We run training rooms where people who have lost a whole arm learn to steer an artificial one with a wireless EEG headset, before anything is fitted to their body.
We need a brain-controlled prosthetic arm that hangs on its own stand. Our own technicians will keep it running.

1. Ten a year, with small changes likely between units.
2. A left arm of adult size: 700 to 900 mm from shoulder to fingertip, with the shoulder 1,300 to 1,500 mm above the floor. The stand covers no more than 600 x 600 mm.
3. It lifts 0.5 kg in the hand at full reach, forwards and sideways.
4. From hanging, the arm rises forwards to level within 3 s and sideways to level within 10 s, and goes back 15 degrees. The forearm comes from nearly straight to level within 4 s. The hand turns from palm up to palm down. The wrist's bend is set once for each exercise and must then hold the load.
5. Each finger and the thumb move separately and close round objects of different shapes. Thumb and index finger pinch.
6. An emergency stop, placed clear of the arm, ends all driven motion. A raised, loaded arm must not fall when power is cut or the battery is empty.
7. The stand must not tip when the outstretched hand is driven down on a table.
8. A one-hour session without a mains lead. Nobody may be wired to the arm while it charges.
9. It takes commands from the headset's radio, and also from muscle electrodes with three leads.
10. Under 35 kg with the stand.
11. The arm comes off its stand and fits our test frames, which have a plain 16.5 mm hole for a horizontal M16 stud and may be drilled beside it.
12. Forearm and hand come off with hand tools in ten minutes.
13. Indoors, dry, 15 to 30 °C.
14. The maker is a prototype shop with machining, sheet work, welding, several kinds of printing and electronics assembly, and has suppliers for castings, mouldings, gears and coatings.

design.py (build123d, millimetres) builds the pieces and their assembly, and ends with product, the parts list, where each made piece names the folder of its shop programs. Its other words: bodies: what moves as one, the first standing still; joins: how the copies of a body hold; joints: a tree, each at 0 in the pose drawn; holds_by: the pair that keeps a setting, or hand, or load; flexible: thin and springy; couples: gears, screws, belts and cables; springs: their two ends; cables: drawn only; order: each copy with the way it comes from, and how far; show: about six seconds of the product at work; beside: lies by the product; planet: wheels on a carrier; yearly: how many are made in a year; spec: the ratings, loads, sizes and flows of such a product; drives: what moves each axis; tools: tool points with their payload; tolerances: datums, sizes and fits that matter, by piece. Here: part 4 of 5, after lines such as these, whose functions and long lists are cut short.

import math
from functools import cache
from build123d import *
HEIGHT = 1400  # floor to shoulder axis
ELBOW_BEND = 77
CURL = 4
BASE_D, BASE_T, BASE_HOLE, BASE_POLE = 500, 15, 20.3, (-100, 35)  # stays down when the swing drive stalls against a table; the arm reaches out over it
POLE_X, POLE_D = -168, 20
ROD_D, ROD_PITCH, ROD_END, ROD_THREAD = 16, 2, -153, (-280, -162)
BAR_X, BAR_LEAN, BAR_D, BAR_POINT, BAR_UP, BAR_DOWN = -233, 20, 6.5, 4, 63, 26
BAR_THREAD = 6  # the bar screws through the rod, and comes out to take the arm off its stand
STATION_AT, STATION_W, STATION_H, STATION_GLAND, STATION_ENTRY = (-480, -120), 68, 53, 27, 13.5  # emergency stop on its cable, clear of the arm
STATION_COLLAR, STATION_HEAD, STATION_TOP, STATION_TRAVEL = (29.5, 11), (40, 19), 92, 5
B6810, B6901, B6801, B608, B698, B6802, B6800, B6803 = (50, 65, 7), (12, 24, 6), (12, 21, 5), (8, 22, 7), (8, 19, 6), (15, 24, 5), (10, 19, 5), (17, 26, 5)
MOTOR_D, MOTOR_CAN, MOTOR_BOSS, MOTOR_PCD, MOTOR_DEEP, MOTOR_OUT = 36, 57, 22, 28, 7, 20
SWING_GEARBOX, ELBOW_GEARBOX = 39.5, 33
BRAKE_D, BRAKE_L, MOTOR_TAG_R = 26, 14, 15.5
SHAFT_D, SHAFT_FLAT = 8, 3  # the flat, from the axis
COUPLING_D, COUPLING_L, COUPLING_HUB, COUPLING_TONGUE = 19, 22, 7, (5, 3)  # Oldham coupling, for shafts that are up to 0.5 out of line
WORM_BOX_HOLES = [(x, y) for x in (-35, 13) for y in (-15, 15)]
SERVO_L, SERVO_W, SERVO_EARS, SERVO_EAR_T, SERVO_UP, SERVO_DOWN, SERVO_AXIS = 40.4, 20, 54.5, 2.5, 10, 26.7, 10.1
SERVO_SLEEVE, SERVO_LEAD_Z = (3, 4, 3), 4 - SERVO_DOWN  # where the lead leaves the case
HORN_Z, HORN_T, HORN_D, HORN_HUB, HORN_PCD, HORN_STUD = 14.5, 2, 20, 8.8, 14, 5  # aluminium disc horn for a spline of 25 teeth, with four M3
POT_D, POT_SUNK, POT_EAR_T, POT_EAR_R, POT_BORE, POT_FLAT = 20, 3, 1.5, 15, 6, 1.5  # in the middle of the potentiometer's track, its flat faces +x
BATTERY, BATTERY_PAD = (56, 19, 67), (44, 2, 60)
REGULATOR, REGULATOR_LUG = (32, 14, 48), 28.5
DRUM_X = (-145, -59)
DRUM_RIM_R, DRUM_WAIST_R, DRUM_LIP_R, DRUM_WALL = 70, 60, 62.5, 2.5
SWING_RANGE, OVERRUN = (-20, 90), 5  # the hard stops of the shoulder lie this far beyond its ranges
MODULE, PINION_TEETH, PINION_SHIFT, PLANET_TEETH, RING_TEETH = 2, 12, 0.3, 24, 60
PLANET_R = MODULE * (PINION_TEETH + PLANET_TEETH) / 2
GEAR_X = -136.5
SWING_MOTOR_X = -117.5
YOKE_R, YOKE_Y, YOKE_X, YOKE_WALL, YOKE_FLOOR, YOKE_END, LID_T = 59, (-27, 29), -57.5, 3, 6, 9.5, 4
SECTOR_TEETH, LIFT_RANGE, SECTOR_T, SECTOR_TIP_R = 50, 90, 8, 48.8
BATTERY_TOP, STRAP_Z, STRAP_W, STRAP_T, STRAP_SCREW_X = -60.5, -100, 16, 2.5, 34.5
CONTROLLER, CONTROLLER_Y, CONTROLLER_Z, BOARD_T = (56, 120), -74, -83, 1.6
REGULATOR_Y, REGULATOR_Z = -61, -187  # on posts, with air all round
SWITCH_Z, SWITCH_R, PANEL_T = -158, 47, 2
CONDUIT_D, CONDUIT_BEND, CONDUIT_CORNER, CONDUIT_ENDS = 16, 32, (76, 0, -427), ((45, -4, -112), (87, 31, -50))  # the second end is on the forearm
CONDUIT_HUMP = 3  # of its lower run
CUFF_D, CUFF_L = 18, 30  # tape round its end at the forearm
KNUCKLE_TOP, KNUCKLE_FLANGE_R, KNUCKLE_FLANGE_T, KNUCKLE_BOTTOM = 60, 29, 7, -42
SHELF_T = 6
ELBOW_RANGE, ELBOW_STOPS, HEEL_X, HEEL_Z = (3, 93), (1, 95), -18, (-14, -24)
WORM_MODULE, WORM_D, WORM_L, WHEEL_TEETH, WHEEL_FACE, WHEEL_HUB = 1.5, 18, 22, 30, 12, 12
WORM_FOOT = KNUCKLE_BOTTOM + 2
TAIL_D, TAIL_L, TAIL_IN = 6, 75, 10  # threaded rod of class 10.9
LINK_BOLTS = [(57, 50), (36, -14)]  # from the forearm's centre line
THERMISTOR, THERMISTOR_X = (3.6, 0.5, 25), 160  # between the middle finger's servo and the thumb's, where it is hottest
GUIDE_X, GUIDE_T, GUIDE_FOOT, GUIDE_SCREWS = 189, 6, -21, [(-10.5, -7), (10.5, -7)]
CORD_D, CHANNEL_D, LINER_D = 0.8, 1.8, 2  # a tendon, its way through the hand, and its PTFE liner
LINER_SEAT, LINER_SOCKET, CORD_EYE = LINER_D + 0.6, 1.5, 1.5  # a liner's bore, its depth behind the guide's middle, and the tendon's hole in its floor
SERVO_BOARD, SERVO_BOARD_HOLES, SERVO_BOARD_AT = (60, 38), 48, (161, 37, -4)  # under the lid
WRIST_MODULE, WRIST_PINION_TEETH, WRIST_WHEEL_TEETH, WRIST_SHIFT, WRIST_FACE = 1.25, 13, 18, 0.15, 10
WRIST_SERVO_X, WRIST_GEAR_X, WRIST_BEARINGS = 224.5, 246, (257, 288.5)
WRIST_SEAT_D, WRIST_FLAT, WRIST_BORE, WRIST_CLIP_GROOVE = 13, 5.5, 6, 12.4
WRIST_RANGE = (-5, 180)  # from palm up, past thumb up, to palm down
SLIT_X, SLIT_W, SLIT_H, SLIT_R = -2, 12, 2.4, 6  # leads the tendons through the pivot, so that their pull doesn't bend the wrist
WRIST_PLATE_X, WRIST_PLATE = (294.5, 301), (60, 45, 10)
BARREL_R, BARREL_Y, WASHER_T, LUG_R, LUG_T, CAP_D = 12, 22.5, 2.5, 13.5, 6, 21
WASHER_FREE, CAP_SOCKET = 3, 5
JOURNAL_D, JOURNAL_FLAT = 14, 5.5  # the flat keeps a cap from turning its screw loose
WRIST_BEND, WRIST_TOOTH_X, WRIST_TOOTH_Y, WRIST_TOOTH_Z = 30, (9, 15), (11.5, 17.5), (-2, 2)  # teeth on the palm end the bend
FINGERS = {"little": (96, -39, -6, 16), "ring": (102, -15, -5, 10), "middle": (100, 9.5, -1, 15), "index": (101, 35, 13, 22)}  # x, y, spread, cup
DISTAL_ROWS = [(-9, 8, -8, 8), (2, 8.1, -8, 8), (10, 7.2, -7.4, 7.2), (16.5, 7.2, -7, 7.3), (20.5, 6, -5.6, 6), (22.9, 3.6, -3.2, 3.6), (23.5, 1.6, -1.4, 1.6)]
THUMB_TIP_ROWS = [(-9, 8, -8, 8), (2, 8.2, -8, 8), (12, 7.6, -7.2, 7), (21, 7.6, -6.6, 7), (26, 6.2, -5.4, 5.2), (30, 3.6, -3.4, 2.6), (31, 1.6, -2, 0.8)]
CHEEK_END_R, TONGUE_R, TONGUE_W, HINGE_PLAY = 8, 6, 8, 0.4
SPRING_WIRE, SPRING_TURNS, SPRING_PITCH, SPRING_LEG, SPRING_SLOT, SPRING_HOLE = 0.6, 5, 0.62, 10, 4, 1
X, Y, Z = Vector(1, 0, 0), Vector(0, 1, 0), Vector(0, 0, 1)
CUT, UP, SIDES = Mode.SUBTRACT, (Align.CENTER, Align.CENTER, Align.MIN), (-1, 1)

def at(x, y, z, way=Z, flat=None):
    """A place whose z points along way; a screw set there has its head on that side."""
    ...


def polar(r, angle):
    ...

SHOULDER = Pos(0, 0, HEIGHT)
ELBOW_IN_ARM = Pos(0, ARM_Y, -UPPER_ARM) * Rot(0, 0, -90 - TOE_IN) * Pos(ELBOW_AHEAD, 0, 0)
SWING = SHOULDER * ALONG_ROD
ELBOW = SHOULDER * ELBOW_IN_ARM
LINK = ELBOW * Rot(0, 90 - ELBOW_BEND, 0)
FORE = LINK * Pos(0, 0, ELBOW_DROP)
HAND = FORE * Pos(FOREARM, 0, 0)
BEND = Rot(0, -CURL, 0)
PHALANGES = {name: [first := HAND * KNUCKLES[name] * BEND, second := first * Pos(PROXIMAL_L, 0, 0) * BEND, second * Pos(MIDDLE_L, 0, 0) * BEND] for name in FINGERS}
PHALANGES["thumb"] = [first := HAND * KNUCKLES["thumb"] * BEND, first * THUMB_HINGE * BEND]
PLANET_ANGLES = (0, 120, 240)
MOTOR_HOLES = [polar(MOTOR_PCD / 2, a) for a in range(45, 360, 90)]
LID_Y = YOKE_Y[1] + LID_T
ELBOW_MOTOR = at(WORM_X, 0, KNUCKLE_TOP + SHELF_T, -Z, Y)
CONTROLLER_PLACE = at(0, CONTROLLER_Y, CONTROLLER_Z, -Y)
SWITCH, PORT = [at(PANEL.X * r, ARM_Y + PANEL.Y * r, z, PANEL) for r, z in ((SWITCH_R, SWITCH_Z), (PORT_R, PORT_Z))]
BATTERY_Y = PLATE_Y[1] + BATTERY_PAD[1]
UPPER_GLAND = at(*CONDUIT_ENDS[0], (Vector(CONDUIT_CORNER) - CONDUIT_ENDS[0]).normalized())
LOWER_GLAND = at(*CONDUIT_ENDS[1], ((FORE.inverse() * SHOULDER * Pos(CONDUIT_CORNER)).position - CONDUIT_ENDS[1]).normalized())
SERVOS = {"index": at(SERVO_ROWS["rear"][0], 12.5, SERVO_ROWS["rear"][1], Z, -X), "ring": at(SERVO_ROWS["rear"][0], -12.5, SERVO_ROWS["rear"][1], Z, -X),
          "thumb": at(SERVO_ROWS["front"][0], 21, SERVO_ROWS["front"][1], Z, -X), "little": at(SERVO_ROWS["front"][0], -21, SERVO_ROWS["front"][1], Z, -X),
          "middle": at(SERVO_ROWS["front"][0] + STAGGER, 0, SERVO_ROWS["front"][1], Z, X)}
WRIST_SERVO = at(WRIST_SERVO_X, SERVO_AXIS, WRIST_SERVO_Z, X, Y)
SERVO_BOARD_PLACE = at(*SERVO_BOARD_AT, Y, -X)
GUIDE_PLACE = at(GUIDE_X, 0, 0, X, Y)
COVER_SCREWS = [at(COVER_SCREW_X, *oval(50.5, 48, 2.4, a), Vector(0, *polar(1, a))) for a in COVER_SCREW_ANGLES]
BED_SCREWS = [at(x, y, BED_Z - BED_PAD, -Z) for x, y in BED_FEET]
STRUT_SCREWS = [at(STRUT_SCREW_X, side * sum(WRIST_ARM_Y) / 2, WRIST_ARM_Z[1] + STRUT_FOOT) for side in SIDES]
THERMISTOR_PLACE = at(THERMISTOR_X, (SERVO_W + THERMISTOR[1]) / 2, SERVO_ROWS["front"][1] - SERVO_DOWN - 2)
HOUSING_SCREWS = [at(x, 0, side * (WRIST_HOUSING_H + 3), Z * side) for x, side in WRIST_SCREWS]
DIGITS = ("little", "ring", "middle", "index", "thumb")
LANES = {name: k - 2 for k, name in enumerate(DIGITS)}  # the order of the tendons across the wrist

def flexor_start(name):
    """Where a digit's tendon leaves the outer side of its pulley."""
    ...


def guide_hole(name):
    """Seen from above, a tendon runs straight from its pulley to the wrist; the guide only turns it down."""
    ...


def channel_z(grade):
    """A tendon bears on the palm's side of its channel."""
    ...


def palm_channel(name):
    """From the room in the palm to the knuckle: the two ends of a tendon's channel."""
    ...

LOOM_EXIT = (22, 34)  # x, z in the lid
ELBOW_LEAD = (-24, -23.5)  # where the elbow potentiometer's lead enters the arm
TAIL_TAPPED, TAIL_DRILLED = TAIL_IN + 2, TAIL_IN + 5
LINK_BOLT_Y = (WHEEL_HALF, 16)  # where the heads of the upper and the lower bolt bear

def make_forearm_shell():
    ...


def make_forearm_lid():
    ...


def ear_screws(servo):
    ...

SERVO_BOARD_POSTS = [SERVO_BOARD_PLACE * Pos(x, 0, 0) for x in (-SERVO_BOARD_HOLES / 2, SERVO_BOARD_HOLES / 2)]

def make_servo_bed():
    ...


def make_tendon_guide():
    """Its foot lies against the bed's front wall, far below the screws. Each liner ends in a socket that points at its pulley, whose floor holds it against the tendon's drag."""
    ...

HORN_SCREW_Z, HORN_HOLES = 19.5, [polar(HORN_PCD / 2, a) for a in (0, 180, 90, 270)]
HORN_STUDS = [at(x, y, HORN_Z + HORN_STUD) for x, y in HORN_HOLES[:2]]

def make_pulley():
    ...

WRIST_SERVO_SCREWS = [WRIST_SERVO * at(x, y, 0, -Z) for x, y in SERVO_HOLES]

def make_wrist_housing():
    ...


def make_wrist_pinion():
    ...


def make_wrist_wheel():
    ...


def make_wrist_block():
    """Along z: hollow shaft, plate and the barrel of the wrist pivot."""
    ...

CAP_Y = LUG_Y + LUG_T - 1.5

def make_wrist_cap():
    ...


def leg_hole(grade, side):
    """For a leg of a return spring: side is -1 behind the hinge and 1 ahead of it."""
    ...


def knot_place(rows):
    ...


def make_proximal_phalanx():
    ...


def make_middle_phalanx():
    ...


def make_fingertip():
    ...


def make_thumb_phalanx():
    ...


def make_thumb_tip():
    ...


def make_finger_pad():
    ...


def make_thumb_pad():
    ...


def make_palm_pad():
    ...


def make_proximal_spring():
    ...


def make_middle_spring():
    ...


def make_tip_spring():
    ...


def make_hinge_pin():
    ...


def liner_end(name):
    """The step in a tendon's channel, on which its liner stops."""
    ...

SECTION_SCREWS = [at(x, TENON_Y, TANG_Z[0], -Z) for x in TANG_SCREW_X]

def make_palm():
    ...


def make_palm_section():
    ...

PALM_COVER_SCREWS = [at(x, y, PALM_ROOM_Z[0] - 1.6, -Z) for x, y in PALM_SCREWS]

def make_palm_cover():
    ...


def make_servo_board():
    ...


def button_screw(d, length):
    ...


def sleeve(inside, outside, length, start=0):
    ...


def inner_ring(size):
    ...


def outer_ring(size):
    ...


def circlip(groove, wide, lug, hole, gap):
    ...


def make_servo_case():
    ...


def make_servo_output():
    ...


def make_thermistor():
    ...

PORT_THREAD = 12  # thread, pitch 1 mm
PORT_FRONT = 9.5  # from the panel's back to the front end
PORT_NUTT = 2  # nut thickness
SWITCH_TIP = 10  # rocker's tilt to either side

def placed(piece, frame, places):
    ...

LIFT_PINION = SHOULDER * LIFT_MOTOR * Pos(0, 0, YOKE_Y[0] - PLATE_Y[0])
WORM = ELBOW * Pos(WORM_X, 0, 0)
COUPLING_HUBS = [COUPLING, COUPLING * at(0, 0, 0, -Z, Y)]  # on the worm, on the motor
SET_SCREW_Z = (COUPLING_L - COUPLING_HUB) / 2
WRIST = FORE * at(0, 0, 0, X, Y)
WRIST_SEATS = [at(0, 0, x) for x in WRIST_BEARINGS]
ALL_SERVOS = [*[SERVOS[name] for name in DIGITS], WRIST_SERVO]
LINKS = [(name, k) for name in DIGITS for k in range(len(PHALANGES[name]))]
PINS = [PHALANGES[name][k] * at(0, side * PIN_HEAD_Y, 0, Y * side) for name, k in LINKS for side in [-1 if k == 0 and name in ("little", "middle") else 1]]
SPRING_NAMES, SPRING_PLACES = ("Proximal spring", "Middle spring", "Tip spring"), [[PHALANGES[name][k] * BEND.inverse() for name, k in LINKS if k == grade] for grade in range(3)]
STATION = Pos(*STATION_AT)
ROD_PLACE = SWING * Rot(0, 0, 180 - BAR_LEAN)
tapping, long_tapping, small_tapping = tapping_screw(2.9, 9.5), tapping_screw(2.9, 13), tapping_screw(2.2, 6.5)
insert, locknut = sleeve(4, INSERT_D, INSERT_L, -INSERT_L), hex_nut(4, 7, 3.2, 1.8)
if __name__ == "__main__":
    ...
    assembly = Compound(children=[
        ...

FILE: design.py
        *placed(locknut, FORE, [at(x, -y, z, -Y) for (x, z), y in zip(LINK_BOLTS, LINK_BOLT_Y)]),  # Link nut
        FORE * make_forearm_shell(),  # Forearm shell-1
        FORE * make_forearm_lid(),  # Forearm lid-1
        *placed(tapping, FORE, [*COVER_SCREWS, *HOUSING_SCREWS]),  # Cover screw
        FORE * make_servo_bed(),  # Servo bed-1
        *placed(long_tapping, FORE, BED_SCREWS),  # Bed screw
        *placed(make_servo_case(), FORE, ALL_SERVOS[:5]),  # Finger servo
        *placed(make_servo_output(), FORE, ALL_SERVOS[:5]),  # Finger servo horn
        FORE * THERMISTOR_PLACE * make_thermistor(),  # Thermistor-1
        FORE * WRIST_SERVO * make_servo_case(),  # Wrist servo-1
        FORE * WRIST_SERVO * make_servo_output(),  # Wrist servo horn-1
        *placed(tapping, FORE, [*[place for name in DIGITS for place in ear_screws(SERVOS[name])], *WRIST_SERVO_SCREWS]),  # Servo screw
        *placed(make_pulley(), FORE, ALL_SERVOS[:5]),  # Pulley
        *placed(sleeve(0, 3, HORN_STUD, -HORN_STUD), FORE, [servo * stud for servo in ALL_SERVOS for stud in HORN_STUDS]),  # Horn stud
        *placed(button_screw(3, 8), FORE, [servo * Pos(0, 0, HORN_SCREW_Z) for servo in ALL_SERVOS]),  # Horn screw
        FORE * GUIDE_PLACE * make_tendon_guide(),  # Tendon guide-1
        *placed(long_tapping, FORE, [at(GUIDE_X + GUIDE_T, y, z, X) for y, z in GUIDE_SCREWS]),  # Guide screw
        FORE * SERVO_BOARD_PLACE * make_servo_board(),  # Servo board-1
        *placed(small_tapping, FORE, [post * Pos(0, 0, BOARD_T) for post in SERVO_BOARD_POSTS]),  # Servo board screw
        FORE * make_wrist_housing(),  # Wrist housing-1
        *placed(tapping, FORE, STRUT_SCREWS),  # Strut screw
        *placed(outer_ring(B6803), WRIST, WRIST_SEATS),  # Wrist bearing outer ring
        *placed(inner_ring(B6803), WRIST, WRIST_SEATS),  # Wrist bearing inner ring
        WRIST * make_wrist_block(),  # Wrist block-1
        WRIST * at(0, 0, WRIST_GEAR_X) * make_wrist_wheel(),  # Wrist wheel-1
        WRIST * at(0, 0, WRIST_GEAR_X - 1) * Rot(0, 0, 210) * circlip(WRIST_CLIP_GROOVE, 2, 3.4, 1.7, 3.5),  # Wrist circlip-1
        FORE * WRIST_SERVO * make_wrist_pinion(),  # Wrist pinion-1
        *placed(insert, HAND, [at(0, side * (BARREL_Y - CAP_SOCKET), 0, Y * side) for side in SIDES]),  # Wrist insert
        *placed(sleeve(JOURNAL_D + 0.3, 2 * BARREL_R, WASHER_FREE, (WASHER_T - WASHER_FREE) / 2), HAND, [at(0, side * BARREL_Y, 0, Y * side) for side in SIDES]),  # Friction washer
        *placed(make_wrist_cap(), HAND, [at(0, side * CAP_Y, 0, Y * side) for side in SIDES]),  # Wrist cap
        *placed(button_screw(4, 18), HAND, [at(0, side * (CAP_Y + 0.5), 0, Y * side) for side in SIDES]),  # Wrist screw
        HAND * make_palm(),  # Palm-1
        HAND * make_palm_section(),  # Palm section-1
        *placed(tapping, HAND, SECTION_SCREWS),  # Section screw
        HAND * make_palm_cover(),  # Palm cover-1
        *placed(small_tapping, HAND, PALM_COVER_SCREWS),  # Palm screw
        *placed(make_proximal_phalanx(), Pos(), [PHALANGES[name][0] for name in FINGERS]),  # Proximal phalanx
        *placed(make_middle_phalanx(), Pos(), [PHALANGES[name][1] for name in FINGERS]),  # Middle phalanx
        *placed(make_fingertip(), Pos(), [PHALANGES[name][2] for name in FINGERS]),  # Fingertip
        PHALANGES["thumb"][0] * make_thumb_phalanx(),  # Thumb phalanx-1
        PHALANGES["thumb"][1] * make_thumb_tip(),  # Thumb tip-1
        *placed(make_finger_pad(), Pos(), [PHALANGES[name][2] for name in FINGERS]),  # Finger pad
        PHALANGES["thumb"][1] * make_thumb_pad(),  # Thumb pad-1
        HAND * make_palm_pad(),  # Palm pad-1
        *placed(make_hinge_pin(), Pos(), PINS),  # Hinge pin
        *placed(make_proximal_spring(), Pos(), SPRING_PLACES[0]),  # Proximal spring
        *placed(make_middle_spring(), Pos(), SPRING_PLACES[1]),  # Middle spring
        *placed(make_tip_spring(), Pos(), SPRING_PLACES[2]),  # Tip spring
    ])


def copies(name, *numbers):
    return [f"{name}-{k}" for k in numbers or [1]]


def every(name, count):
    return copies(name, *range(1, count + 1))


def point(frame, *xyz):
    return [round(v, 3) for v in (frame * Pos(*xyz)).position]


def heading(frame, way):
    return [round(v, 5) for v in (frame * Pos(way)).position - frame.position]


def hinge(name, on, moves, frame, axis, **more):
    return {"name": name, "type": "hinge", "on": on, "moves": moves, "at": point(frame, 0, 0, 0), "axis": heading(frame, axis), **more}


def put(names, frame, way, travel=30):
    return {"put": names, "from": heading(frame, way), "travel": travel}


def bearing(name, k=1):
    return copies(f"{name} outer ring", k) + copies(f"{name} inner ring", k)


def through(d, finish, stops):
    return {"d": d, "finish": finish, "through": [[name, [round(v, 2) for v in p], [round(v, 3) for v in way.normalized()]] for name, p, way in stops]}


def cable(d, finish, *legs):
    """A cable through legs of (body, frame, points)."""
    stops = [(name, (frame * Pos(*p)).position) for name, frame, points in legs for p in points]
    chords = [(b - a) / (b - a).length ** 2 for (_, a), (_, b) in zip(stops, stops[1:])]
    ways = [chords[0], *[a + b for a, b in zip(chords, chords[1:])], chords[-1]]
    return through(d, finish, [(*stop, way) for stop, way in zip(stops, ways)])


def made(material, finish, *names, **more):
    return {name: {"folder": name.lower().replace(" ", "_"), "material": material, "finish": finish, **more} for name in names}


def tapped(d, pitch, holes, top, depth):
    return [{"male": False, "d": d, "pitch": pitch, "from": [round(x, 3), round(y, 3), top], "to": [round(x, 3), round(y, 3), top - depth]} for x, y in holes]


def threaded(d, pitch, start, end):
    return [{"male": True, "d": d, "pitch": pitch, "from": [0, 0, start], "to": [0, 0, end]}]


def unit(bought, *parts):
    return {name: {"bought": bought, "finish": finish, "material": material, "grams": grams, **({"threads": threads} if threads else {})} for name, finish, material, grams, threads in parts}


BLACK, IVORY, BLUE, WHITE = "#121212 plastic", "#e6dcae plastic", "#2b3560 plastic", "#e8e6dc plastic"
SEGMENTS = {name: [f"Proximal phalanx-{k}", f"Middle phalanx-{k}", f"Fingertip-{k}"] for k, name in enumerate(FINGERS, 1)} | {"thumb": ["Thumb phalanx-1", "Thumb tip-1"]}
SPRINGS = {(name, k): f"{SPRING_NAMES[k]}-{DIGITS.index(name) + 1}" for name, k in LINKS}
PADS = {**{(name, 2): [f"Finger pad-{k}"] for k, name in enumerate(FINGERS, 1)}, ("thumb", 1): ["Thumb pad-1"]}
HINGE_NAMES = ("", " second", " third")
FINGER_RANGE, THUMB_RANGE = 86, 76
PINCH = {"thumb": 62, "index": 43}  # their tips meet
# While a digit closes freely, its springs share the tendon's travel among the hinges in these ratios; when a segment meets the object, the next ones wrap round it.
HINGE_SHARES = (1, 0.75, 0.45)
SERVO_PER_HINGE = {name: 1.1 if name == "thumb" else 1.35 for name in DIGITS}  # a full fist takes 31 mm of tendon, or 165 degrees of the servo
HORN_THREADS = tapped(3, 0.5, [(0, 0)], HORN_Z + HORN_T, 6) + tapped(3, 0.5, HORN_HOLES, HORN_Z + HORN_T, HORN_T)


def link(name, k):
    """The body of a digit's segment, counted from the palm."""
    return f"{name} {k}" if k else "palm"


def finger_steps(*names):
    return [step for n, (name, k) in enumerate(LINKS, 1) if name in names
            for step in (put([SPRINGS[name, k]], PHALANGES[name][k] * BEND.inverse(), X, 20), put([f"@{name} tip" if (name, k) in PADS else SEGMENTS[name][k]], PHALANGES[name][k], X, 25), put([f"Hinge pin-{n}"], PINS[n - 1], Z, 16))]


def spring_legs(name, k):
    frame = PHALANGES[name][k]
    return {"copy": SPRINGS[name, k], "from": [link(name, k), point(frame * BEND.inverse() * leg_hole(k, -1), 0, 0, -SPRING_LEG)], "to": [link(name, k + 1), point(frame * leg_hole(k, 1), 0, 0, -SPRING_LEG)]}


def lined_way(name):
    """From the guide through the wrist's shaft and pivot into the palm."""
    guide, lane = Vector(GUIDE_X + GUIDE_T / 2, *guide_hole(name)), polar(1.75, (198, 126, 270, 54, 342)[DIGITS.index(name)])
    mouth, start = Vector(WRIST_GEAR_X - 1.5, *lane), palm_channel(name)[0]
    behind, ahead, onward = (guide - flexor_start(name)).normalized(), (mouth - guide).normalized(), (liner_end(name) - start).normalized()
    spread = Vector(0, LANES[name], 0)
    return [("forearm", FORE, [tuple(p) for p in (guide - behind * LINER_SOCKET, guide + Z * 0.1, guide + (behind + ahead * 2) * 2, mouth - ahead * 5, mouth + X * 3)]), ("wrist", FORE, [(WRIST_GEAR_X + 8, *lane), (WRIST_PLATE_X[0], *lane)]), ("wrist", HAND, [tuple(spread * 2.2 + X * SLIT_X)]),
            ("palm", HAND, [tuple(p) for p in (spread * 2.8 + Vector(14, 0, -1.6), spread * 4.8 + Vector(24, 0, -2.8), start, start + onward * 4, liner_end(name))])]


def tendon(name):
    """Breaks at 700 N, and at half of that in a knot; a stalled servo pulls it with 130. The springs keep it taut, and the servo's end point takes up its creep."""
    frames, knot = PHALANGES[name], knot_place(THUMB_TIP_ROWS if name == "thumb" else DISTAL_ROWS)
    starts = [(frame * Pos(TONGUE_R, 0, channel_z(k) + 0.2)).position for k, frame in enumerate(frames)]
    ends = [*[(frame * BEND.inverse() * Pos(-CHEEK_END_R, 0, channel_z(k) + 0.2)).position for k, frame in enumerate(frames)], (frames[-1] * Pos(knot)).position]
    fingers = [(link(name, k), Pos(), [tuple(start + (end - start) * t) for t in (0, 0.2, 0.8, 1)]) for k, (start, end) in enumerate(zip(starts, ends[1:]), 1)]
    return cable(CORD_D, "white braided polyethylene cord", (f"{name} pulley", FORE, [tuple(flexor_start(name))]), *lined_way(name), ("palm", Pos(), [tuple(ends[0])]), *fingers)


# Side-entry sockets on the two boards: their mouths, and the way that the lead leaves
CONTROLLER_SOCKETS = {**{name: (x, -CONTROLLER[1] / 2, 0, -1) for name, x in (("battery", -10), ("regulator", 10))},
                      **{name: (-CONTROLLER[0] / 2, y, -1, 0) for name, y in (("pack thermistor", -31), ("lift motor", -22), ("elbow motor", -12), ("switch", -3), ("elbow potentiometer", 6.5), ("charger", 16), ("electrodes", 44))},
                      **{name: (CONTROLLER[0] / 2, y, 1, 0) for name, y in (("swing motor", -18), ("stop", -6.5), ("swing potentiometer", 3), ("lift potentiometer", 13), ("forearm", 25))}}
SERVO_SOCKETS = {"power": (SERVO_BOARD[0] / 2, 11, 1, 0), "signals": (SERVO_BOARD[0] / 2, -10.5, 1, 0), "wrist": (-SERVO_BOARD[0] / 2, -10, -1, 0), "thermistor": (-11.7, -SERVO_BOARD[1] / 2, 0, -1),
                 **{name: (10 - 8.7 * k, SERVO_BOARD[1] / 2, 0, 1) for k, name in enumerate(("ring", "index", "little", "thumb", "middle"))}}
SOCKET_H = 3


def socket(name, along=0):
    """The last two points of a lead that ends in this socket."""
    place, (u, v, du, dv) = (CONTROLLER_PLACE, CONTROLLER_SOCKETS[name]) if name in CONTROLLER_SOCKETS else (SERVO_BOARD_PLACE, SERVO_SOCKETS[name])
    return [point(place, u + du * out + abs(dv) * along, v + dv * out + abs(du) * along, BOARD_T + SOCKET_H) for out in (2, -6)]


def beside(points, offset):
    return [tuple(Vector(p) + Vector(offset)) for p in points]


def pair(d, ends, way, apart, name, pitch):
    """A black and a red lead in the upper arm, from two terminals along one way to a socket; pitch runs from the black lead's pin to the red one's."""
    return [cable(d, colour, ("upper arm", SHOULDER, [*end, *beside(way, Vector(apart) * side), *socket(name, side * pitch / 2)])) for end, side, colour in zip(ends, SIDES, ("black plastic", "red plastic"))]


def shoulder_loom(d, legs, offset, name, along=0, inside=True):
    """Out of the yoke's lid, round its edge, through the slot in the rear shell and up to a socket."""
    lid = [(LOOM_EXIT[0] - 1, YOKE_Y[1] - 4, LOOM_EXIT[1] + 2), (LOOM_EXIT[0], LID_Y + 1, LOOM_EXIT[1] + 2), (31, 44, 29)] if inside else []
    arm = [(56, 39, 2), (62, 24, -44), (60, -5, -89), (54, -23, -110), (46, -31, -119.5), (42.3, -45, -129), (40, -62, -129), (40, -69, -113)]
    end = socket(name, along)
    return cable(d, "black plastic", *legs, ("shoulder", SHOULDER, beside(lid, (0, 0, offset[1]))), ("upper arm", SHOULDER, [*beside(arm, (offset[0], offset[1], offset[1])), (37 + offset[0], -72, end[0][2] - 4), *end]))


def conduit_way(inside=0):
    """Hangs from the upper arm, and turns up into the forearm with a bend and a slight hump; a wire in it lies to one side."""
    upper, lower, corner = SHOULDER * UPPER_GLAND, FORE * LOWER_GLAND, (SHOULDER * Pos(CONDUIT_CORNER)).position
    down, up = Vector(heading(upper, Z)), -Vector(heading(lower, Z))
    half = math.radians(down.get_angle(up) / 2)
    lead, inward = CONDUIT_BEND * math.tan(half), (up - down).normalized() * CONDUIT_BEND * (1 / math.cos(half) - 1)
    stops = [("upper arm", upper.position - down * 12, down), ("upper arm", upper.position + down * 10, down), ("upper arm", corner - down * lead, down), ("upper arm", corner + inward, (down + up).normalized()),
             ("upper arm", corner + up * lead, up), ("forearm", (corner + up * (lead - CUFF_L) + lower.position) / 2 + Z * CONDUIT_HUMP, up), ("forearm", lower.position - up * CUFF_L, up), ("forearm", lower.position + up * 10, up)]
    return [(name, p + down.cross(up).normalized() * inside, way) for name, p, way in stops]


def in_conduit(d, finish, before, inside, after):
    """From the upper arm through the conduit into the forearm."""
    way = conduit_way(inside)
    start = cable(d, finish, ("upper arm", SHOULDER, before), ("upper arm", Pos(), [tuple(way[0][1])]))["through"][:-1]
    end = cable(d, finish, ("forearm", Pos(), [tuple(way[-1][1])]), ("forearm", FORE, after))["through"][1:]
    return {"d": d, "finish": finish, "through": start + through(d, finish, way)["through"] + end}


def servo_lead(name, way):
    """Pulse, plus and minus, side by side."""
    servo, end = WRIST_SERVO if name == "wrist" else SERVOS[name], socket(name)[0]
    drop = [] if name == "wrist" else [(end[0] + math.copysign(2, way[-1][0] - end[0]), end[1] - 1, end[2] + 6)]
    return [cable(1, colour, ("forearm", FORE, [point(servo, SERVO_AXIS + SERVO_SLEEVE[0], 0, SERVO_LEAD_Z + k), *beside([*way, *drop], (-0.7 * k, 0, 0.8 * k)), *socket(name, 2.54 * k)]))
            for k, colour in ((1, "orange plastic"), (0, "red plastic"), (-1, "brown plastic"))]


SWING_MOTOR_END = SWING_MOTOR_X + SWING_GEARBOX + MOTOR_CAN
ELBOW_TAGS = [[point(ELBOW_IN_ARM * ELBOW_MOTOR, x, 3, -ELBOW_GEARBOX - MOTOR_CAN - 1.5)] for x in (-MOTOR_TAG_R, MOTOR_TAG_R)]
SWITCH_TAGS = [[point(SWITCH, 0, y, -17), point(SWITCH, -4, y, -21.5)] for y in (-3.5, 3.5)]
REGULATOR_TOP = (REGULATOR_Y - 5, REGULATOR_Z + REGULATOR[2] / 2)
GLAND_WAY = [(44, -28.5, -72), (37, -18.5, -81), (34, -13.5, -87)]
SERVICE_LOOP = [(109, 31, -19), (101, 33, -9), (86, 33, -5), (79, 30, 7), (88, 32, 18)]  # lets the forearm slide out of its socket with the leads plugged in
BEHIND_POLE = (POLE_X - 4.2, 11)
CABLES = [
    *pair(2, [[(x, BATTERY_Y + BATTERY[1] / 2, BATTERY_TOP - BATTERY[2]), (x, -19.5, -133)] for x in (-21, -17)], [(-19.5, -32, -140), (-18, -54, -146), (-16, -70, -153)], (1.1, 0, 0), "battery", 5),
    *pair(1.2, SWITCH_TAGS, [(-21, -45, -153), (-21.5, -61, -146), (-35, -66, -132), (-41, -67, -106), (-37, -73, -89)], (0, 0.7, 0), "switch", 2),
    *pair(2, [[(x, *REGULATOR_TOP), (x, REGULATOR_TOP[0] - 3, -157)] for x in (7.5, 12.5)], [], (0, 0, 0), "regulator", 5),
    *pair(1.4, [[(x, -52.5, -136), (x - 2, -57, -140)] for x in (-10.4, 10.4)], [(-22, -63, -138), (-36, -68, -124), (-36, -74, -108)], (0, -0.8, 0), "lift motor", 2.5),
    *pair(1.4, [[*ELBOW_TAGS[0], (-14, -28, -133)], [*ELBOW_TAGS[1], (13, -40, -132.5), (-4, -40, -132.5)]], [(-20, -45, -135), (-25, -64, -136), (-39, -68, -117), (-37, -74, -98)], (0, 0, 0.8), "elbow motor", 2.5),
    cable(1.8, "black plastic", ("upper arm", ELBOW, [(-POT_D / 2, -24.5, 0), (-19, -24, 8), (*ELBOW_LEAD, 30), (*ELBOW_LEAD, KNUCKLE_TOP - KNUCKLE_FLANGE_T), (*ELBOW_LEAD, KNUCKLE_TOP + SHELF_T + 2)]),
          ("upper arm", SHOULDER, [(-14, -33, -213), (-16, -45, -192), (-21, -49, -152), (-24, -63, -142), (-38, -66, -128), (-42, -65, -103), (-37, -73, -80), *socket("elbow potentiometer")])),
    *[shoulder_loom(d, [("shoulder", SHOULDER, way)], offset, "swing motor", along) for d, way, offset, along in (
        (1.4, [(SWING_MOTOR_END + 4, 0, MOTOR_TAG_R), (-9, 3, 19), (10, 12, 32)], (-0.8, 2.4), -3.75),
        (1.4, [(SWING_MOTOR_END + 4, 0, -MOTOR_TAG_R), (-8, 2, -18), (12, 6, -8), (19, 13, 24)], (0.8, 2.4), -1.25),
        (1.8, [(SWING_MOTOR_END + BRAKE_L / 2, BRAKE_D / 2, 0), (-12, 17, 5), (-5, 17, 20), (11, 17, 32)], (-0.9, 0.6), 2.5))],
    shoulder_loom(1.8, [("stand", SHOULDER, [(DRUM_X[0] + 1.2, 0, z) for z in (POT_D / 2, 58, DRUM_RIM_R - 2, DRUM_RIM_R + 1)] + [(-139, 1, 78), (-127, 8, 76), (-113, 40, 58), (-92, 67, 22), (-68, 58, 44)]),
                        ("shoulder", SHOULDER, [(-42, 32, 68), (-24, 18, 71), (-14.5, 15, 69), (-12.5, 15, 61), (-12.8, 15, 50), (-5, 15, 41), (13, 17, 37)])], (-0.9, -1.2), "swing potentiometer"),
    shoulder_loom(1.8, [("shoulder", SHOULDER, [(0, LID_Y + 3, POT_D / 2), (5, 38, 19), (20, 42, 23)])], (1, 0.4), "lift potentiometer", inside=False),
    shoulder_loom(3, [("stand", STATION, [(STATION_W / 2 + STATION_GLAND + out, 0, STATION_ENTRY) for out in (0, 10)]),
                      ("stand", Pos(), [(-380, -95, 2), (-345, -60, 5), (-318, -35, BASE_T + 3), (-280, -10, BASE_T + 2), (-225, 8, BASE_T + 2), (-200, 11, BASE_T + 3), *[(*BEHIND_POLE, z) for z in (45, 65, HEIGHT - 110, HEIGHT - 90)]]),
                      ("stand", SHOULDER, [(-171, 14, -72), (-166, 34, -50), (-158, 66, -26), (-140, 76, -14), (-118, 68, -24), (-95, 58, -42), (-72, 68, -18)]), ("shoulder", SHOULDER, [(-52, 63, 12), (-20, 50, 24), (24, 47, 22)])], (0.4, -3), "stop", inside=False),
    cable(1.8, "black plastic", ("upper arm", SHOULDER, [point(PORT, 0, -2, -12), point(PORT, 0, -2, -16), (-17, -40, -180), (-19, -50, -153), (-21, -62, -144), (-36, -64, -134), (-43, -60, -112), (-42, -64, -62), (-35.5, -73, -41), *socket("electrodes")])),
    *pair(1.2, [[point(PORT, x, 2.2, -12), point(PORT, x, 2.2, -16)] for x in (-1.6, 1.6)], [(-19, -42, -172), (-21, -52, -153), (-25, -64, -144), (-39, -64, -130), (-43, -63, -100), (-38, -72, -71)], (0.4, 0.5, 0.3), "charger", -2.5),
    cable(1.2, "white plastic", ("upper arm", SHOULDER, [(-24.5, BATTERY_Y + BATTERY[1] / 2, BATTERY_TOP - BATTERY[2]), (-24.5, -20, -131), (-24, -32, -132), (-24, -52, -131), (-26, -65, -128), (-36, -73, -121), *socket("pack thermistor")])),
    through(CONDUIT_D, "black rubber", conduit_way()),
    cable(CUFF_D, "black plastic", ("forearm", FORE * LOWER_GLAND, [(0, 0, 0), (0, 0, CUFF_L)])),
    in_conduit(2.4, "black plastic", [*reversed(socket("forearm")), (39, -69, -60), (42, -52, -64), *beside(GLAND_WAY, (-1.5, -2, 1.5))], 0, [point(LOWER_GLAND, -1, -1, -20), *beside(SERVICE_LOOP, (-3, 2.4, -1)), (110, 35, 4), (116, 36.5, -10), (123, 39, -14), *socket("signals")]),
    *[in_conduit(2, colour, [(-10 + 2.5 * side, *REGULATOR_TOP), *beside([(-6, -65, -154), (14, -65, -148), (33, -68, -136), (42, -65, -102), (42, -54, -77)], (side, -1.6, -1.2 + side)), *beside(GLAND_WAY, (0, 1.5 * side, side))], 2.3 * side,
                 [point(LOWER_GLAND, -1, 2.3 * side - 1, -20), *beside(SERVICE_LOOP, (side, 0, side)), (112, 38, 11 + 2 * side), *socket("power", 2.5 * side)]) for side, colour in zip(SIDES, ("black plastic", "red plastic"))],
    *servo_lead("index", [(76, 12.5, -15.7), (70.5, 17, -14), (73, 26, -8), (96, 27, 4), (126, 31, 25), (148, 37, 29)]),
    *servo_lead("ring", [(76, -12.5, -15.7), (70, -7, -12), (68, 15, -2), (76, 26, 5), (100, 27, 9), (126, 34, 21)]),
    *servo_lead("thumb", [(137, 25, -24.5), (137, 31, -24), (134.5, 35, -23), (128.5, 37, -16), (128, 37, 2), (129, 37.5, 18), (146, 36, 24), (166, 38, 27)]),
    *servo_lead("little", [(137, -17, -25.5), (136.8, -8, -27), (136.8, 27, -27), (136.5, 31.5, -27), (133, 35.5, -26), (125.5, 36.5, -17), (124, 36.5, 2), (126, 36.5, 19), (143, 35, 28), (158, 37.5, 29)]),
    *servo_lead("middle", [(188, 0, -24.7), (192.5, 2, -25), (195, 8, -25), (196, 24, -25), (196.5, 34, -22.5), (195.5, 38.5, -8), (194, 38.5, 10), (191, 38, 22)]),
    *servo_lead("wrist", [(202, 28, -16.5), (201, 37, -15.5)]),
    cable(1, "white plastic", ("forearm", FORE, [point(THERMISTOR_PLACE, 0, 0, 0.4), (THERMISTOR_X + 1, 18, -30.3), (166, 31, -30.3), (171, 38, -28.5), *socket("thermistor")])),
    *[tendon(name) for name in DIGITS],
    *[cable(LINER_D, "white plastic", *lined_way(name)) for name in DIGITS]]

product = {
    "name": "Brain-controlled prosthetic arm",
    "yearly": 10,
    "pieces": {
        **made("mild steel S235", "black paint", "Base", "Pole", "Pole head"),
        **made("mild steel S235", "blackened steel", "Rod collar"),
        **made("alloy steel 42CrMo4", "blackened steel", "Cross bar", threads=threaded(BAR_THREAD, 1, -ROD_D / 2, ROD_D / 2)),
        **made("mild steel S235", "zinc steel", "Mount rod", threads=[*threaded(ROD_D, ROD_PITCH, *ROD_THREAD), {"male": False, "d": BAR_THREAD, "pitch": 1, "from": [ROD_D / 2, 0, BAR_X], "to": [-ROD_D / 2, 0, BAR_X]}]),
        **made("mild steel S235", "zinc steel", "Mount flange"),
        **made("aluminium 6061-T6", "aluminium", "Shoulder hub", "Bearing sleeve"),
        **made("aluminium 7075-T6", "aluminium", "Lift axle", "Sun", "Pinion", "Planet pin"),
        **made("aluminium 7075-T6", "black anodised aluminium", "Lift sector"),
        **made("steel C45", "blackened steel", "Elbow axle"),
        **made("steel C45", "steel", "Worm", threads=tapped(TAIL_D, 1, [(0, 0)], WORM_FOOT, -TAIL_TAPPED)),
        **made("phosphor bronze", "bronze", "Worm wheel"),
        **made("free-cutting steel 11SMnPb30", "blackened steel", "Hinge pin"),
        **made("spring steel", "steel", *SPRING_NAMES, flexible=True),
        **made("ABS", BLACK, "Yoke lid", "Battery strap", "Elbow link", "Wrist housing"),
        **made("PA12", IVORY, "Palm", "Palm section", "Palm cover", "Proximal phalanx", "Middle phalanx", "Fingertip", "Thumb phalanx", "Thumb tip"),
        **made("PA12", WHITE, "Planet", "Spider", "Servo bed", "Pulley", "Tendon guide", "Wrist pinion", "Wrist wheel"),
        **made("PA12", BLACK, "Drum", "End plate", "Shoulder yoke", "Shoulder plate", "Shoulder dome", "Front shell", "Rear shell", "Elbow frame", "Knuckle", "Forearm socket", "Forearm shell", "Forearm lid", "Wrist cap"),
        **made("PA12", BLUE, "Wrist block"),
        **made("TPU", "black rubber", "Finger pad", "Thumb pad", "Palm pad"),
        **made("FR4", "green plastic", "Controller board", "Servo board"),
        **unit("planetary gear motor 36 mm, 12 V, 60 rpm, 3 N m, 8 mm D shaft, solder tags, with spring-applied brake 12 V 0.06 N m on the motor's shaft",
               ("Swing motor", "steel", "steel", 432, tapped(3, 0.5, MOTOR_HOLES, 0, MOTOR_DEEP)), ("Swing motor shaft", "steel", "steel", 11, None)),
        **unit("planetary gear motor 36 mm, 12 V, 200 rpm, 0.9 N m, 8 mm D shaft, solder tags", ("Elbow motor", "steel", "steel", 367, tapped(3, 0.5, MOTOR_HOLES, 0, MOTOR_DEEP)), ("Elbow motor shaft", "steel", "steel", 11, None)),
        **unit("worm gear motor 12 V 10 rpm, 3.5 N m, self-locking, 8 mm D shaft, solder tags", ("Lift motor", "zinc", "zinc", 390, tapped(4, 0.7, WORM_BOX_HOLES, 0, 6)), ("Lift motor shaft", "steel", "steel", 18.7, None)),
        **unit("hobby servo standard 66 g, metal gears, 180 deg, 6 V, 1.4 N m, 2.5 A stalled, 20 mm aluminium disc horn", ("Finger servo", "black plastic", "ABS", 63, None), ("Finger servo horn", "aluminium", "aluminium", 3, HORN_THREADS)),
        **unit("hobby servo standard 55 g, metal gears, 270 deg, 6 V, 1 N m, 2 A stalled, 20 mm aluminium disc horn", ("Wrist servo", "black plastic", "ABS", 52, None), ("Wrist servo horn", "aluminium", "aluminium", 3, HORN_THREADS)),
        **unit("hollow-shaft potentiometer 10k, 300 deg, 20 mm, for a 6 mm D shaft", ("Potentiometer", "black plastic", "PA6", 2.5, None), ("Potentiometer rotor", "white plastic", "PA6", 0.3, None)),
        **unit("round rocker switch, hole 15, on-off, 3 A 250 V", ("Stop switch", "black plastic", "PA6", 2.5, None), ("Stop switch rocker", "black plastic", "PC", 0.6, None)),
        **unit("emergency stop station 68 x 68, 40 mm latching head, 1 NC, with cable gland", ("Emergency stop box", "yellow plastic", "ABS", 124, None), ("Emergency stop button", "red plastic", "PA6", 14, None)),
        **unit("thin section bearing 50 x 65 x 7, radial, 6.1 kN", ("Swing bearing outer ring", "steel", "steel", 27, None), ("Swing bearing inner ring", "steel", "steel", 24, None)),
        **{f"{name} bearing {ring} ring": {"bought": f"BEARING {size}"} for name, size in (("Planet", 698), ("Lift", 6901), ("Pinion", 6801), ("Worm head", 6802), ("Worm foot", 6800), ("Elbow", 608), ("Wrist", 6803)) for ring in ("outer", "inner")},
        "Battery": {"bought": "lithium-ion pack 3S 18650, 11.1 V 2.2 Ah 15 A, with protection board and thermistor", "finish": "blue plastic", "material": "PVC", "grams": 145},
        "Battery pad": {"bought": "self-adhesive hook-and-loop pad 44 x 60 x 2", "finish": "black felt", "material": "felt", "grams": 1.5},
        **unit("GX aviation connector, 12 mm panel socket, 5 pins, 125 V, 3 A", ("Port", "nickel", "zinc alloy, nickel plated", 5.2, threaded(PORT_THREAD, 1, 0, PORT_FRONT)), ("Port insert", "black plastic", "phenolic", 0.6, None),
               ("Port pins", "brass", "brass, silver plated", 0.41, None), ("Port nut", "nickel", "brass, nickel plated", 1, tapped(PORT_THREAD, 1, [(0, 0)], PANEL_T + PORT_NUTT, PORT_NUTT))),
        "Regulator": {"bought": "step-down regulator 7 to 20 V in, 6 V 15 A out, with heat sink, thermal cut-out and flying leads", "finish": "aluminium", "material": "aluminium", "grams": 45},
        "Coupling hub": {"bought": "hub of an Oldham coupling 19 x 22, bore 8, for an M4 set screw", "finish": "aluminium", "material": "aluminium", "grams": 4.6,
                         "threads": [{"male": False, "d": 4, "pitch": 0.7, "from": [COUPLING_D / 2, 0, SET_SCREW_Z], "to": [SHAFT_D / 2, 0, SET_SCREW_Z]}]},
        "Coupling disc": {"bought": "disc of an Oldham coupling 19 x 22, 1.7 N m", "finish": "black plastic", "material": "acetal (POM)", "grams": 2.3},
        "Thermistor": {"bought": "film thermistor NTC 10k, 25 x 3.6 x 0.5, with a twin lead", "finish": "yellow plastic", "material": "PET", "grams": 0.1},
        "Lift circlip": {"bought": "shaft circlip DIN 471 12 x 1, groove 11.5 x 1.1", "finish": "blackened steel", "material": "spring steel", "grams": 0.5, "flexible": True},
        "Wrist circlip": {"bought": "shaft circlip DIN 471 13 x 1, groove 12.4 x 1.1", "finish": "blackened steel", "material": "spring steel", "grams": 0.55, "flexible": True},
        "Lift pin": {"bought": "slotted spring pin ISO 8752 3 x 24, heavy duty, 6.32 kN", "finish": "oiled spring steel", "material": "spring steel", "grams": 0.8, "flexible": True},
        "Stop sleeve": {"bought": "round spacer M4 x 23, bore 4.3, outside 8, nylon", "finish": "black plastic", "material": "PA6", "grams": 0.9},
        "Elbow spacer": {"bought": "steel spacer ring 8.2 x 12 x 2", "finish": "steel", "material": "steel", "grams": 0.9},
        "Friction washer": {"bought": "silicone rubber washer 14.3 x 24 x 3, 40 Shore A", "finish": "black rubber", "material": "silicone", "grams": 1},
        **{name: {"bought": f"flanged button head screw ISO 7380-2 M{d}x{length}", "finish": "blackened steel", "material": "steel", "grams": grams, "threads": threaded(d, pitch, 0, -length)}
           for name, d, pitch, length, grams in (("Hub screw", 3, 0.5, 16, 1.1), ("Sector screw", 3, 0.5, 12, 0.9), ("Lift motor screw", 4, 0.7, 10, 1.6))},
        **{name: {"bought": bought, "finish": "blackened steel"} for name, bought in (("Tail rod", "ROD M6x75"), ("Tail nut", "ISO4032 M6"), ("Tail washer", "ISO7089 M6"), ("Mount nut", "ISO4032 M16"), ("Elbow nut", "ISO7040 M8"))},
        **{name: {"bought": bought} for bought, names in {
            "ISO2338 6x20": ["Mount dowel"], "ISO2338 5x20": ["Wheel dowel"], "ISO2338 4x16": ["Hub dowel"], "ISO2338 4x12": ["Shelf dowel"], "ISO4032 M4": ["Stop nut"],
            "ISO7040 M10": ["Lift nut"], "ISO10511 M4": ["Rail nut", "Link nut"], "ISO7089 M10": ["Lift washer"], "ISO4026 M4x6": ["Set screw"], "ISO4026 M3x5": ["Horn stud"],
            "ISO10642 M5x12": ["Flange screw"], "ISO10642 M4x10": ["Planet screw"], "ISO10642 M4x16": ["Lower shell screw"], "ISO10642 M3x12": ["Swing motor screw", "Elbow motor screw"],
            "ISO4762 M4x12": ["Knuckle screw"], "ISO4762 M4x20": ["Upper shell screw"], "ISO4762 M4x30": ["Upper link bolt"], "ISO4762 M4x40": ["Rail bolt", "Lower link bolt"],
            "ISO7380 M3x8": ["Horn screw"], "ISO7380 M4x18": ["Wrist screw"], "ISO7380 M4x45": ["Stop bolt"], "INSERT M4x6": ["Frame insert", "Knuckle insert", "Wrist insert"],
            "TAPPING 2.2x6.5": ["Potentiometer screw", "Palm screw", "Servo board screw"], "TAPPING 2.9x13": ["Lid screw", "Bed screw", "Guide screw"], "TAPPING 2.9x16": ["Drum screw"],
            "TAPPING 2.9x9.5": ["Strap screw", "Controller screw", "Regulator screw", "Cover screw", "Servo screw", "Strut screw", "Section screw"]}.items() for name in names}},
    "bodies": {
        "stand": ["Base-1"],

        "stop button": ["Emergency stop button-1"],
        "shoulder": [*every("Swing bearing inner ring", 2), "Shoulder hub-1", *every("Hub dowel", 2), "Swing motor-1", *every("Swing motor screw", 4), *every("Planet pin", 3), *every("Planet bearing inner ring", 3), "Spider-1", *every("Planet screw", 3),
                     "Potentiometer rotor-1", "Shoulder yoke-1", *every("Hub screw", 6), "Lift sector-1", *every("Sector screw", 2), "Yoke lid-1", *every("Lid screw", 6), *every("Lift bearing outer ring", 2), "Potentiometer-2", *copies("Potentiometer screw", 3, 4)],
        "sun": ["Swing motor shaft-1", "Sun-1"],
        **{f"planet {k}": [f"Planet-{k}", f"Planet bearing outer ring-{k}"] for k in (1, 2, 3)},
        "upper arm": [*every("Lift bearing inner ring", 2), "Lift axle-1", "Lift circlip-1", "Potentiometer rotor-2", "Shoulder plate-1", "Lift pin-1", "Lift washer-1", "Lift nut-1", "Lift motor-1", *every("Lift motor screw", 4),
                      "Pinion bearing outer ring-1", "Battery pad-1", "Battery-1", "Battery strap-1", *every("Strap screw", 2), "Controller board-1", *every("Controller screw", 4), "Elbow frame-1", *every("Rail bolt", 4), *every("Rail nut", 4),
                      "Regulator-1", *every("Regulator screw", 2), *every("Frame insert", 4), "Shoulder dome-1", "Front shell-1", "Rear shell-1", *every("Upper shell screw", 2), *every("Lower shell screw", 2), "Stop switch-1",
                      "Port-1", "Port insert-1", "Port pins-1", "Port nut-1", "Elbow motor-1", *every("Elbow motor screw", 4), "Knuckle-1", *every("Shelf dowel", 2), *every("Knuckle insert", 3), *every("Knuckle screw", 3), "Worm head bearing outer ring-1", "Bearing sleeve-1", "Worm foot bearing outer ring-1",
                      *every("Elbow bearing outer ring", 2), "Potentiometer-3", *copies("Potentiometer screw", 5, 6), "Stop bolt-1", "Stop sleeve-1", "Stop nut-1"],
        "lift pinion": ["Lift motor shaft-1", "Pinion-1", "Pinion bearing inner ring-1"],
        "rocker": ["Stop switch rocker-1"],
        "worm": ["Elbow motor shaft-1", "Worm-1", *every("Coupling hub", 2), "Coupling disc-1", *every("Set screw", 2), "Worm head bearing inner ring-1", "Worm foot bearing inner ring-1", "Tail rod-1", "Tail washer-1", *every("Tail nut", 2)],
        "forearm": ["Worm wheel-1", *every("Wheel dowel", 3), *every("Elbow link", 2), *every("Elbow spacer", 2), *every("Elbow bearing inner ring", 2), "Elbow axle-1", "Elbow nut-1", "Potentiometer rotor-3",
                    "Forearm socket-1", "Upper link bolt-1", "Lower link bolt-1", *every("Link nut", 2), "Forearm shell-1", "Forearm lid-1", *every("Cover screw", 7), "Servo bed-1", *every("Bed screw", 4),
                    *every("Finger servo", 5), "Thermistor-1", *every("Strut screw", 2), "Wrist servo-1", *every("Servo screw", 24), "Tendon guide-1", *every("Guide screw", 2), "Servo board-1", *every("Servo board screw", 2), "Wrist housing-1", *every("Wrist bearing outer ring", 2)],
        **{f"{name} pulley": [f"Finger servo horn-{k}", f"Pulley-{k}", f"Horn screw-{k}", *copies("Horn stud", 2 * k - 1, 2 * k)] for k, name in enumerate(DIGITS, 1)},
        "wrist pinion": ["Wrist servo horn-1", "Wrist pinion-1", "Horn screw-6", *copies("Horn stud", 11, 12)],
        "wrist": [*every("Wrist bearing inner ring", 2), "Wrist block-1", "Wrist wheel-1", "Wrist circlip-1", *every("Wrist insert", 2), *every("Friction washer", 2), *every("Wrist cap", 2), *every("Wrist screw", 2)],
        "palm": ["Palm-1", "Palm pad-1", "Palm section-1", *every("Section screw", 2), "Palm cover-1", *every("Palm screw", 3)],
        **{link(name, k + 1): [SEGMENTS[name][k], f"Hinge pin-{n}", SPRINGS[name, k], *PADS.get((name, k), [])] for n, (name, k) in enumerate(LINKS, 1)}},
    # Sun and pinion sit on the flats of their shafts, with retaining compound. Set screw, studs, cross bar, stop nut and the machine screws without a locknut get thread locker.
    # The gears and the worm are greased with PTFE grease. The battery's pad is stuck on both sides, but its halves peel apart; inserts are melted in, not pressed
    "joins": [
        ["Pole-1", "Base-1", "weld"], ["Pole head-1", "Pole-1", "weld"], ["Mount flange-1", "Mount rod-1", "weld"], ["Shoulder dome-1", "Front shell-1", "glue"], ["Thermistor-1", "Finger servo-3", "glue"], ["Battery pad-1", "Shoulder plate-1", "glue"], ["Battery-1", "Battery pad-1", "glue"], ["Stop switch-1", "Rear shell-1", "snap"],
        ["Port insert-1", "Port-1", "crimp"], ["Sun-1", "Swing motor shaft-1", "glue"], ["Pinion-1", "Lift motor shaft-1", "glue"],
        ["Palm pad-1", "Palm-1", "glue"], *[[pad, SEGMENTS[name][k], "glue"] for (name, k), pads in PADS.items() for pad in pads],
        *[[f"{name} bearing outer ring-{k}", housing, "press"] for name, k, housing in (("Swing", 1, "Drum-1"), ("Swing", 2, "Drum-1"), ("Lift", 1, "Shoulder yoke-1"), ("Lift", 2, "Yoke lid-1"), ("Pinion", 1, "Shoulder plate-1"),
          ("Worm head", 1, "Knuckle-1"), ("Worm foot", 1, "Knuckle-1"), ("Elbow", 1, "Knuckle-1"), ("Elbow", 2, "Knuckle-1"), ("Wrist", 1, "Wrist housing-1"), ("Wrist", 2, "Wrist housing-1"))],
        *[[f"{name} bearing inner ring-{k}", shaft, "press"] for name, count, shaft in (("Swing", 2, "Shoulder hub-1"), ("Lift", 2, "Lift axle-1"), ("Pinion", 1, "Pinion-1"), ("Worm head", 1, "Worm-1"), ("Worm foot", 1, "Worm-1"),
          ("Wrist", 2, "Wrist block-1")) for k in range(1, count + 1)],
        *[[f"Planet bearing {ring} ring-{k}", f"{piece}-{k}", "press"] for ring, piece in (("outer", "Planet"), ("inner", "Planet pin")) for k in (1, 2, 3)],
        *[[copy, piece, "press"] for name, count, piece in (("Mount dowel", 1, "Pole head-1"), ("Planet pin", 3, "Shoulder hub-1"), ("Hub dowel", 2, "Shoulder hub-1"), ("Lift pin", 1, "Lift axle-1"), ("Shelf dowel", 2, "Knuckle-1"),
          ("Wheel dowel", 3, "Worm wheel-1"), ("Frame insert", 4, "Elbow frame-1"), ("Knuckle insert", 3, "Knuckle-1"), ("Wrist insert", 2, "Wrist block-1")) for copy in every(name, count)],
        *[[f"Hinge pin-{n}", SEGMENTS[name][k], "press"] for n, (name, k) in enumerate(LINKS, 1)]],
    "joints": [
        hinge("swing", "stand", "shoulder", SHOULDER, -X, range=list(SWING_RANGE)),
        hinge("swing motor", "shoulder", "sun", SHOULDER, -X),
        *[hinge(f"planet {k}", "shoulder", f"planet {k}", SWING * at(*polar(PLANET_R, a), GEAR_X), -Z) for k, a in enumerate(PLANET_ANGLES, 1)],
        hinge("lift", "shoulder", "upper arm", SHOULDER, -Y, range=[0, LIFT_RANGE]),
        hinge("lift motor", "upper arm", "lift pinion", LIFT_PINION, -Z),
        hinge("stop switch", "upper arm", "rocker", SHOULDER * SWITCH, -X, range=[0, 2 * SWITCH_TIP], holds_by=["Stop switch rocker-1", "Stop switch-1"]),
        {"name": "emergency stop", "type": "slide", "on": "stand", "moves": "stop button", "at": point(STATION, 0, 0, STATION_TOP), "axis": [0, 0, -1], "range": [0, STATION_TRAVEL], "holds_by": ["Emergency stop button-1", "Emergency stop box-1"]},
        hinge("elbow", "upper arm", "forearm", ELBOW, -Y, range=[bend - ELBOW_BEND for bend in ELBOW_RANGE]),
        hinge("elbow motor", "upper arm", "worm", WORM, Z),
        hinge("wrist roll", "forearm", "wrist", HAND, X, range=list(WRIST_RANGE)),
        hinge("wrist servo", "forearm", "wrist pinion", FORE * WRIST_SERVO, Z),
        hinge("wrist bend", "wrist", "palm", HAND, -Y, range=[-WRIST_BEND, WRIST_BEND], holds_by=["Friction washer-1", "Palm-1"]),
        *[hinge(name + HINGE_NAMES[k], link(name, k), link(name, k + 1), PHALANGES[name][k], -Y, range=[-CURL, (THUMB_RANGE if name == "thumb" else FINGER_RANGE)]) for name, k in LINKS],
        *[hinge(f"{name} servo", "forearm", f"{name} pulley", FORE * SERVOS[name], Z * math.copysign(1, SERVOS[name].position.Y)) for name in DIGITS]],
    # Hard stops, beyond the controller's ranges: the yoke's lug in the drum's groove at -25 and 95 degrees of swing, the pinion in the ends of the sector at -4 and 93 of lift,
    # the links' heels on the knuckle at 1 degree of elbow, and their shoulders on the stop sleeve at 95.
    "couples": [
        *[{"follows": f"planet {k}", "drive": "swing", "ratio": -RING_TEETH / PLANET_TEETH, "between": [f"Planet-{k}", "Drum-1"], "planet": True} for k in (1, 2, 3)],
        {"follows": "swing motor", "drive": "planet 1", "ratio": -PLANET_TEETH / PINION_TEETH, "between": ["Sun-1", "Planet-1"]},
        {"follows": "lift motor", "drive": "lift", "ratio": -SECTOR_TEETH / PINION_TEETH, "between": ["Pinion-1", "Lift sector-1"], "planet": True},
        {"follows": "elbow motor", "drive": "elbow", "ratio": WHEEL_TEETH, "between": ["Worm-1", "Worm wheel-1"]},
        {"follows": "wrist servo", "drive": "wrist roll", "ratio": -WRIST_WHEEL_TEETH / WRIST_PINION_TEETH, "between": ["Wrist pinion-1", "Wrist wheel-1"]},
        *[{"follows": f"{name} servo", "drive": name, "ratio": SERVO_PER_HINGE[name], "cable": True} for name in DIGITS],
        *[{"follows": name + HINGE_NAMES[k], "drive": name, "ratio": HINGE_SHARES[k], "cable": True} for name, k in LINKS if k]],
    "springs": [spring_legs(name, k) for name, k in LINKS],
    # Rated: motor x ratio x efficiency: 3 x 5 x 0.92, 3.5 x 50 / 12 x 0.95, 0.9 x 30 x 0.3. Peak: at the bridge's current limit, or a servo's stall. A digit's figures are for its knuckle.
    # The swing's brake holds 0.06 x 100 x 5 = 30 N m; lift and elbow rest on their worms.
    # With the hand within 250 mm of the plumb line below the shoulder, the controller halves the limits of all three bridges, to keep the base down.
    # For the same reason it keeps the swing on its brake while the lift stands above 45 degrees.
    "drives": [
        {"joint": "swing", "by": ["Swing motor-1", "Swing motor shaft-1"], "rated": 13.8, "peak": 20, "speed": 58, "brake": True},
        {"joint": "lift", "by": ["Lift motor-1", "Lift motor shaft-1"], "rated": 13.8, "peak": 19, "speed": 12},
        {"joint": "elbow", "by": ["Elbow motor-1", "Elbow motor shaft-1"], "rated": 8.1, "peak": 9.4, "speed": 32},
        {"joint": "wrist roll", "by": ["Wrist servo-1", "Wrist servo horn-1"], "rated": 0.45, "peak": 1.25, "speed": 215},
        *[{"joint": name, "by": [f"Finger servo-{k}", f"Finger servo horn-{k}"], "rated": 0.22, "peak": 0.6, "speed": 270} for k, name in enumerate(DIGITS, 1)]],
    "tools": [{"on": "Palm-1", "at": point(HAND, 60, 0, 4), "payload_kg": 0.5}],
    # Supply: the pack gives 11.1 V and 15 A, through the 15 A fuse on the controller board.
    #   Charging: an 18 V 1 A adapter on two pins of the port, own leads, 2 A fuse and a diode, then charger U7: 1 A up to 12.44 V, three hours at most, and only while the pack's thermistor,
    #   on its own lead, reads 0 to 40 C. The adapter's plug takes the place of the electrodes' plug.
    #   Logic rail, behind the stop switch and a 1 A fuse: the Nano's own regulator, 5 V 0.2 A, for radio, muscle amplifier, potentiometers and the bridges' references.
    #   Release rail, behind stop switch and emergency stop: 11.1 V 0.5 A for the coils of relays K1 and K2, each with its own transistor, and the swing's brake. Either one cuts the drives and sets the brake.
    #   Motor rail, behind the contacts of K1 and K2 in series: 11.1 V 15 A at most, for three DRV8874 bridges (swing 2.9 A, lift 1.6 A, elbow 2.3 A at most) and the regulator (8.5 A in, with all servos stalled).
    #   Servo rail: regulator, 6 V 15 A, through the conduit to the servo board.
    # Swing motor and brake: bridge U1 and transistor Q1, shoulder loom; a pose is held on the brake, and a fault of U1 sets it. Lift motor: bridge U2, own lead. Elbow motor: bridge U3, own lead.
    # Emergency stop: up the pole and through the shoulder loom. Swing and lift potentiometers: shoulder loom, a plug each. Elbow potentiometer: own lead.
    # Muscle electrodes: three pins of the port, own lead, amplifier U5 and U6. Headset: radio U4, serial port.
    # Six servos: a serial line through the conduit to the servo board, which gives each its pulse, fuse and current shunt. A digit squeezes at 0.8 A for a second and is then backed off to 0.2 A,
    # at which the friction of gears and tendon keeps the grip: 1.2 W a servo, 6 W for the hand, which leave by the forearm's air slots. At 65 C on the thermistor between the servos, their pulses stop until it reads 55.
    "cables": CABLES,
    "order": [
        {"put": ["Base-1"]}, put(["Pole-1"], SHOULDER, Z), put(["Pole head-1"], SHOULDER, Z), put(["Mount dowel-1"], SHOULDER, X),
        {"group": "mount", "steps": [
            {"put": ["Mount rod-1"]}, put(["Mount flange-1"], SWING, Z), put(["End plate-1"], SWING, Z), put(every("Flange screw", 4), SWING, Z),
            put(["Potentiometer-1", "Potentiometer rotor-1"], SWING, Z), put(copies("Potentiometer screw", 1, 2), SWING, Z)]},
        *[{"group": f"planet {k}", "steps": [{"put": [f"Planet-{k}"]}, put(bearing("Planet bearing", k), SWING, -Z)]} for k in (1, 2, 3)],
        {"group": "carrier", "steps": [
            {"put": ["Shoulder hub-1"]}, put(every("Planet pin", 3), SWING, -Z), put(every("Hub dowel", 2), SWING, Z), put(["Swing motor-1", "Swing motor shaft-1"], SWING, Z, 90), put(every("Swing motor screw", 4), SWING, -Z), put(["Sun-1"], SWING, -Z),
            *[put([f"@planet {k}"], SWING, -Z) for k in (1, 2, 3)], put(["Spider-1"], SWING, -Z), put(every("Planet screw", 3), SWING, -Z)]},
        {"group": "yoke", "steps": [{"put": ["Shoulder yoke-1"]}, put(["Lift sector-1"], SHOULDER, -Y), put(every("Sector screw", 2), SHOULDER, Y, 60), put(bearing("Lift bearing", 1), SHOULDER, -Y)]},
        {"group": "shoulder", "steps": [
            {"put": ["Drum-1"]}, put(bearing("Swing bearing", 1), SWING, -Z, 50), put(bearing("Swing bearing", 2), SWING, Z), put(["@carrier"], SWING, -Z, 160), put(["@yoke"], SWING, Z, 60),
            put(every("Hub screw", 6), SWING, Z, 130), put(["@mount"], SWING, -Z), put(every("Drum screw", 8), SWING, -Z), put(["Lift axle-1"], SHOULDER, -Y, 80),
            put(["Yoke lid-1"], SHOULDER, Y), put(every("Lid screw", 6), SHOULDER, Y), put(bearing("Lift bearing", 2), SHOULDER, Y), put(["Lift circlip-1"], SHOULDER, Y),
            put(["Potentiometer-2", "Potentiometer rotor-2"], SHOULDER, Y), put(copies("Potentiometer screw", 3, 4), SHOULDER, Y)]},
        put(["@shoulder"], SWING, Z, 180), put(["Mount nut-1"], SWING, -Z, 150), put(["Rod collar-1"], SWING, -Z, 100), put(["Cross bar-1"], ROD_PLACE, X, 50),
        {"group": "worm", "steps": [{"put": ["Worm-1"]}, put(bearing("Worm head bearing"), WORM, Z), put(["Coupling hub-1"], WORM, Z), put(["Set screw-1"], COUPLING_HUBS[0], X, 15)]},
        {"group": "elbow wheel", "steps": [{"put": ["Worm wheel-1"]}, put(every("Wheel dowel", 3), LINK, Y), put(["Elbow link-1"], LINK, -Y), put(["Elbow link-2"], LINK, Y)]},
        {"group": "knuckle", "steps": [
            {"put": ["Knuckle-1"]}, put(every("Knuckle insert", 3), ELBOW, Z), put(every("Shelf dowel", 2), ELBOW, Z), put(bearing("Worm foot bearing"), ELBOW, Z, 110), put(["@worm"], ELBOW, Z, 110), put(["Tail rod-1"], ELBOW, -Z),
            put(["Tail washer-1"], ELBOW, -Z, 70), put(["Tail nut-1"], ELBOW, -Z, 70), put(["Tail nut-2"], ELBOW, -Z, 70), put(["@elbow wheel"], ELBOW, X, 60), put(["Elbow spacer-1"], ELBOW, -Y), put(["Elbow spacer-2"], ELBOW, Y),
            put(bearing("Elbow bearing", 1), ELBOW, -Y), put(bearing("Elbow bearing", 2), ELBOW, Y), put(["Elbow axle-1"], ELBOW, -Y, 60), put(["Elbow nut-1"], ELBOW, Y),
            put(["Potentiometer-3", "Potentiometer rotor-3"], ELBOW, -Y), put(copies("Potentiometer screw", 5, 6), ELBOW, -Y), put(["Stop sleeve-1"], ELBOW, Z), put(["Stop bolt-1"], ELBOW, Y, 50), put(["Stop nut-1"], ELBOW, -Y),
            put(["Bearing sleeve-1"], ELBOW, Z, 40), put(["Coupling disc-1"], ELBOW, Z)]},
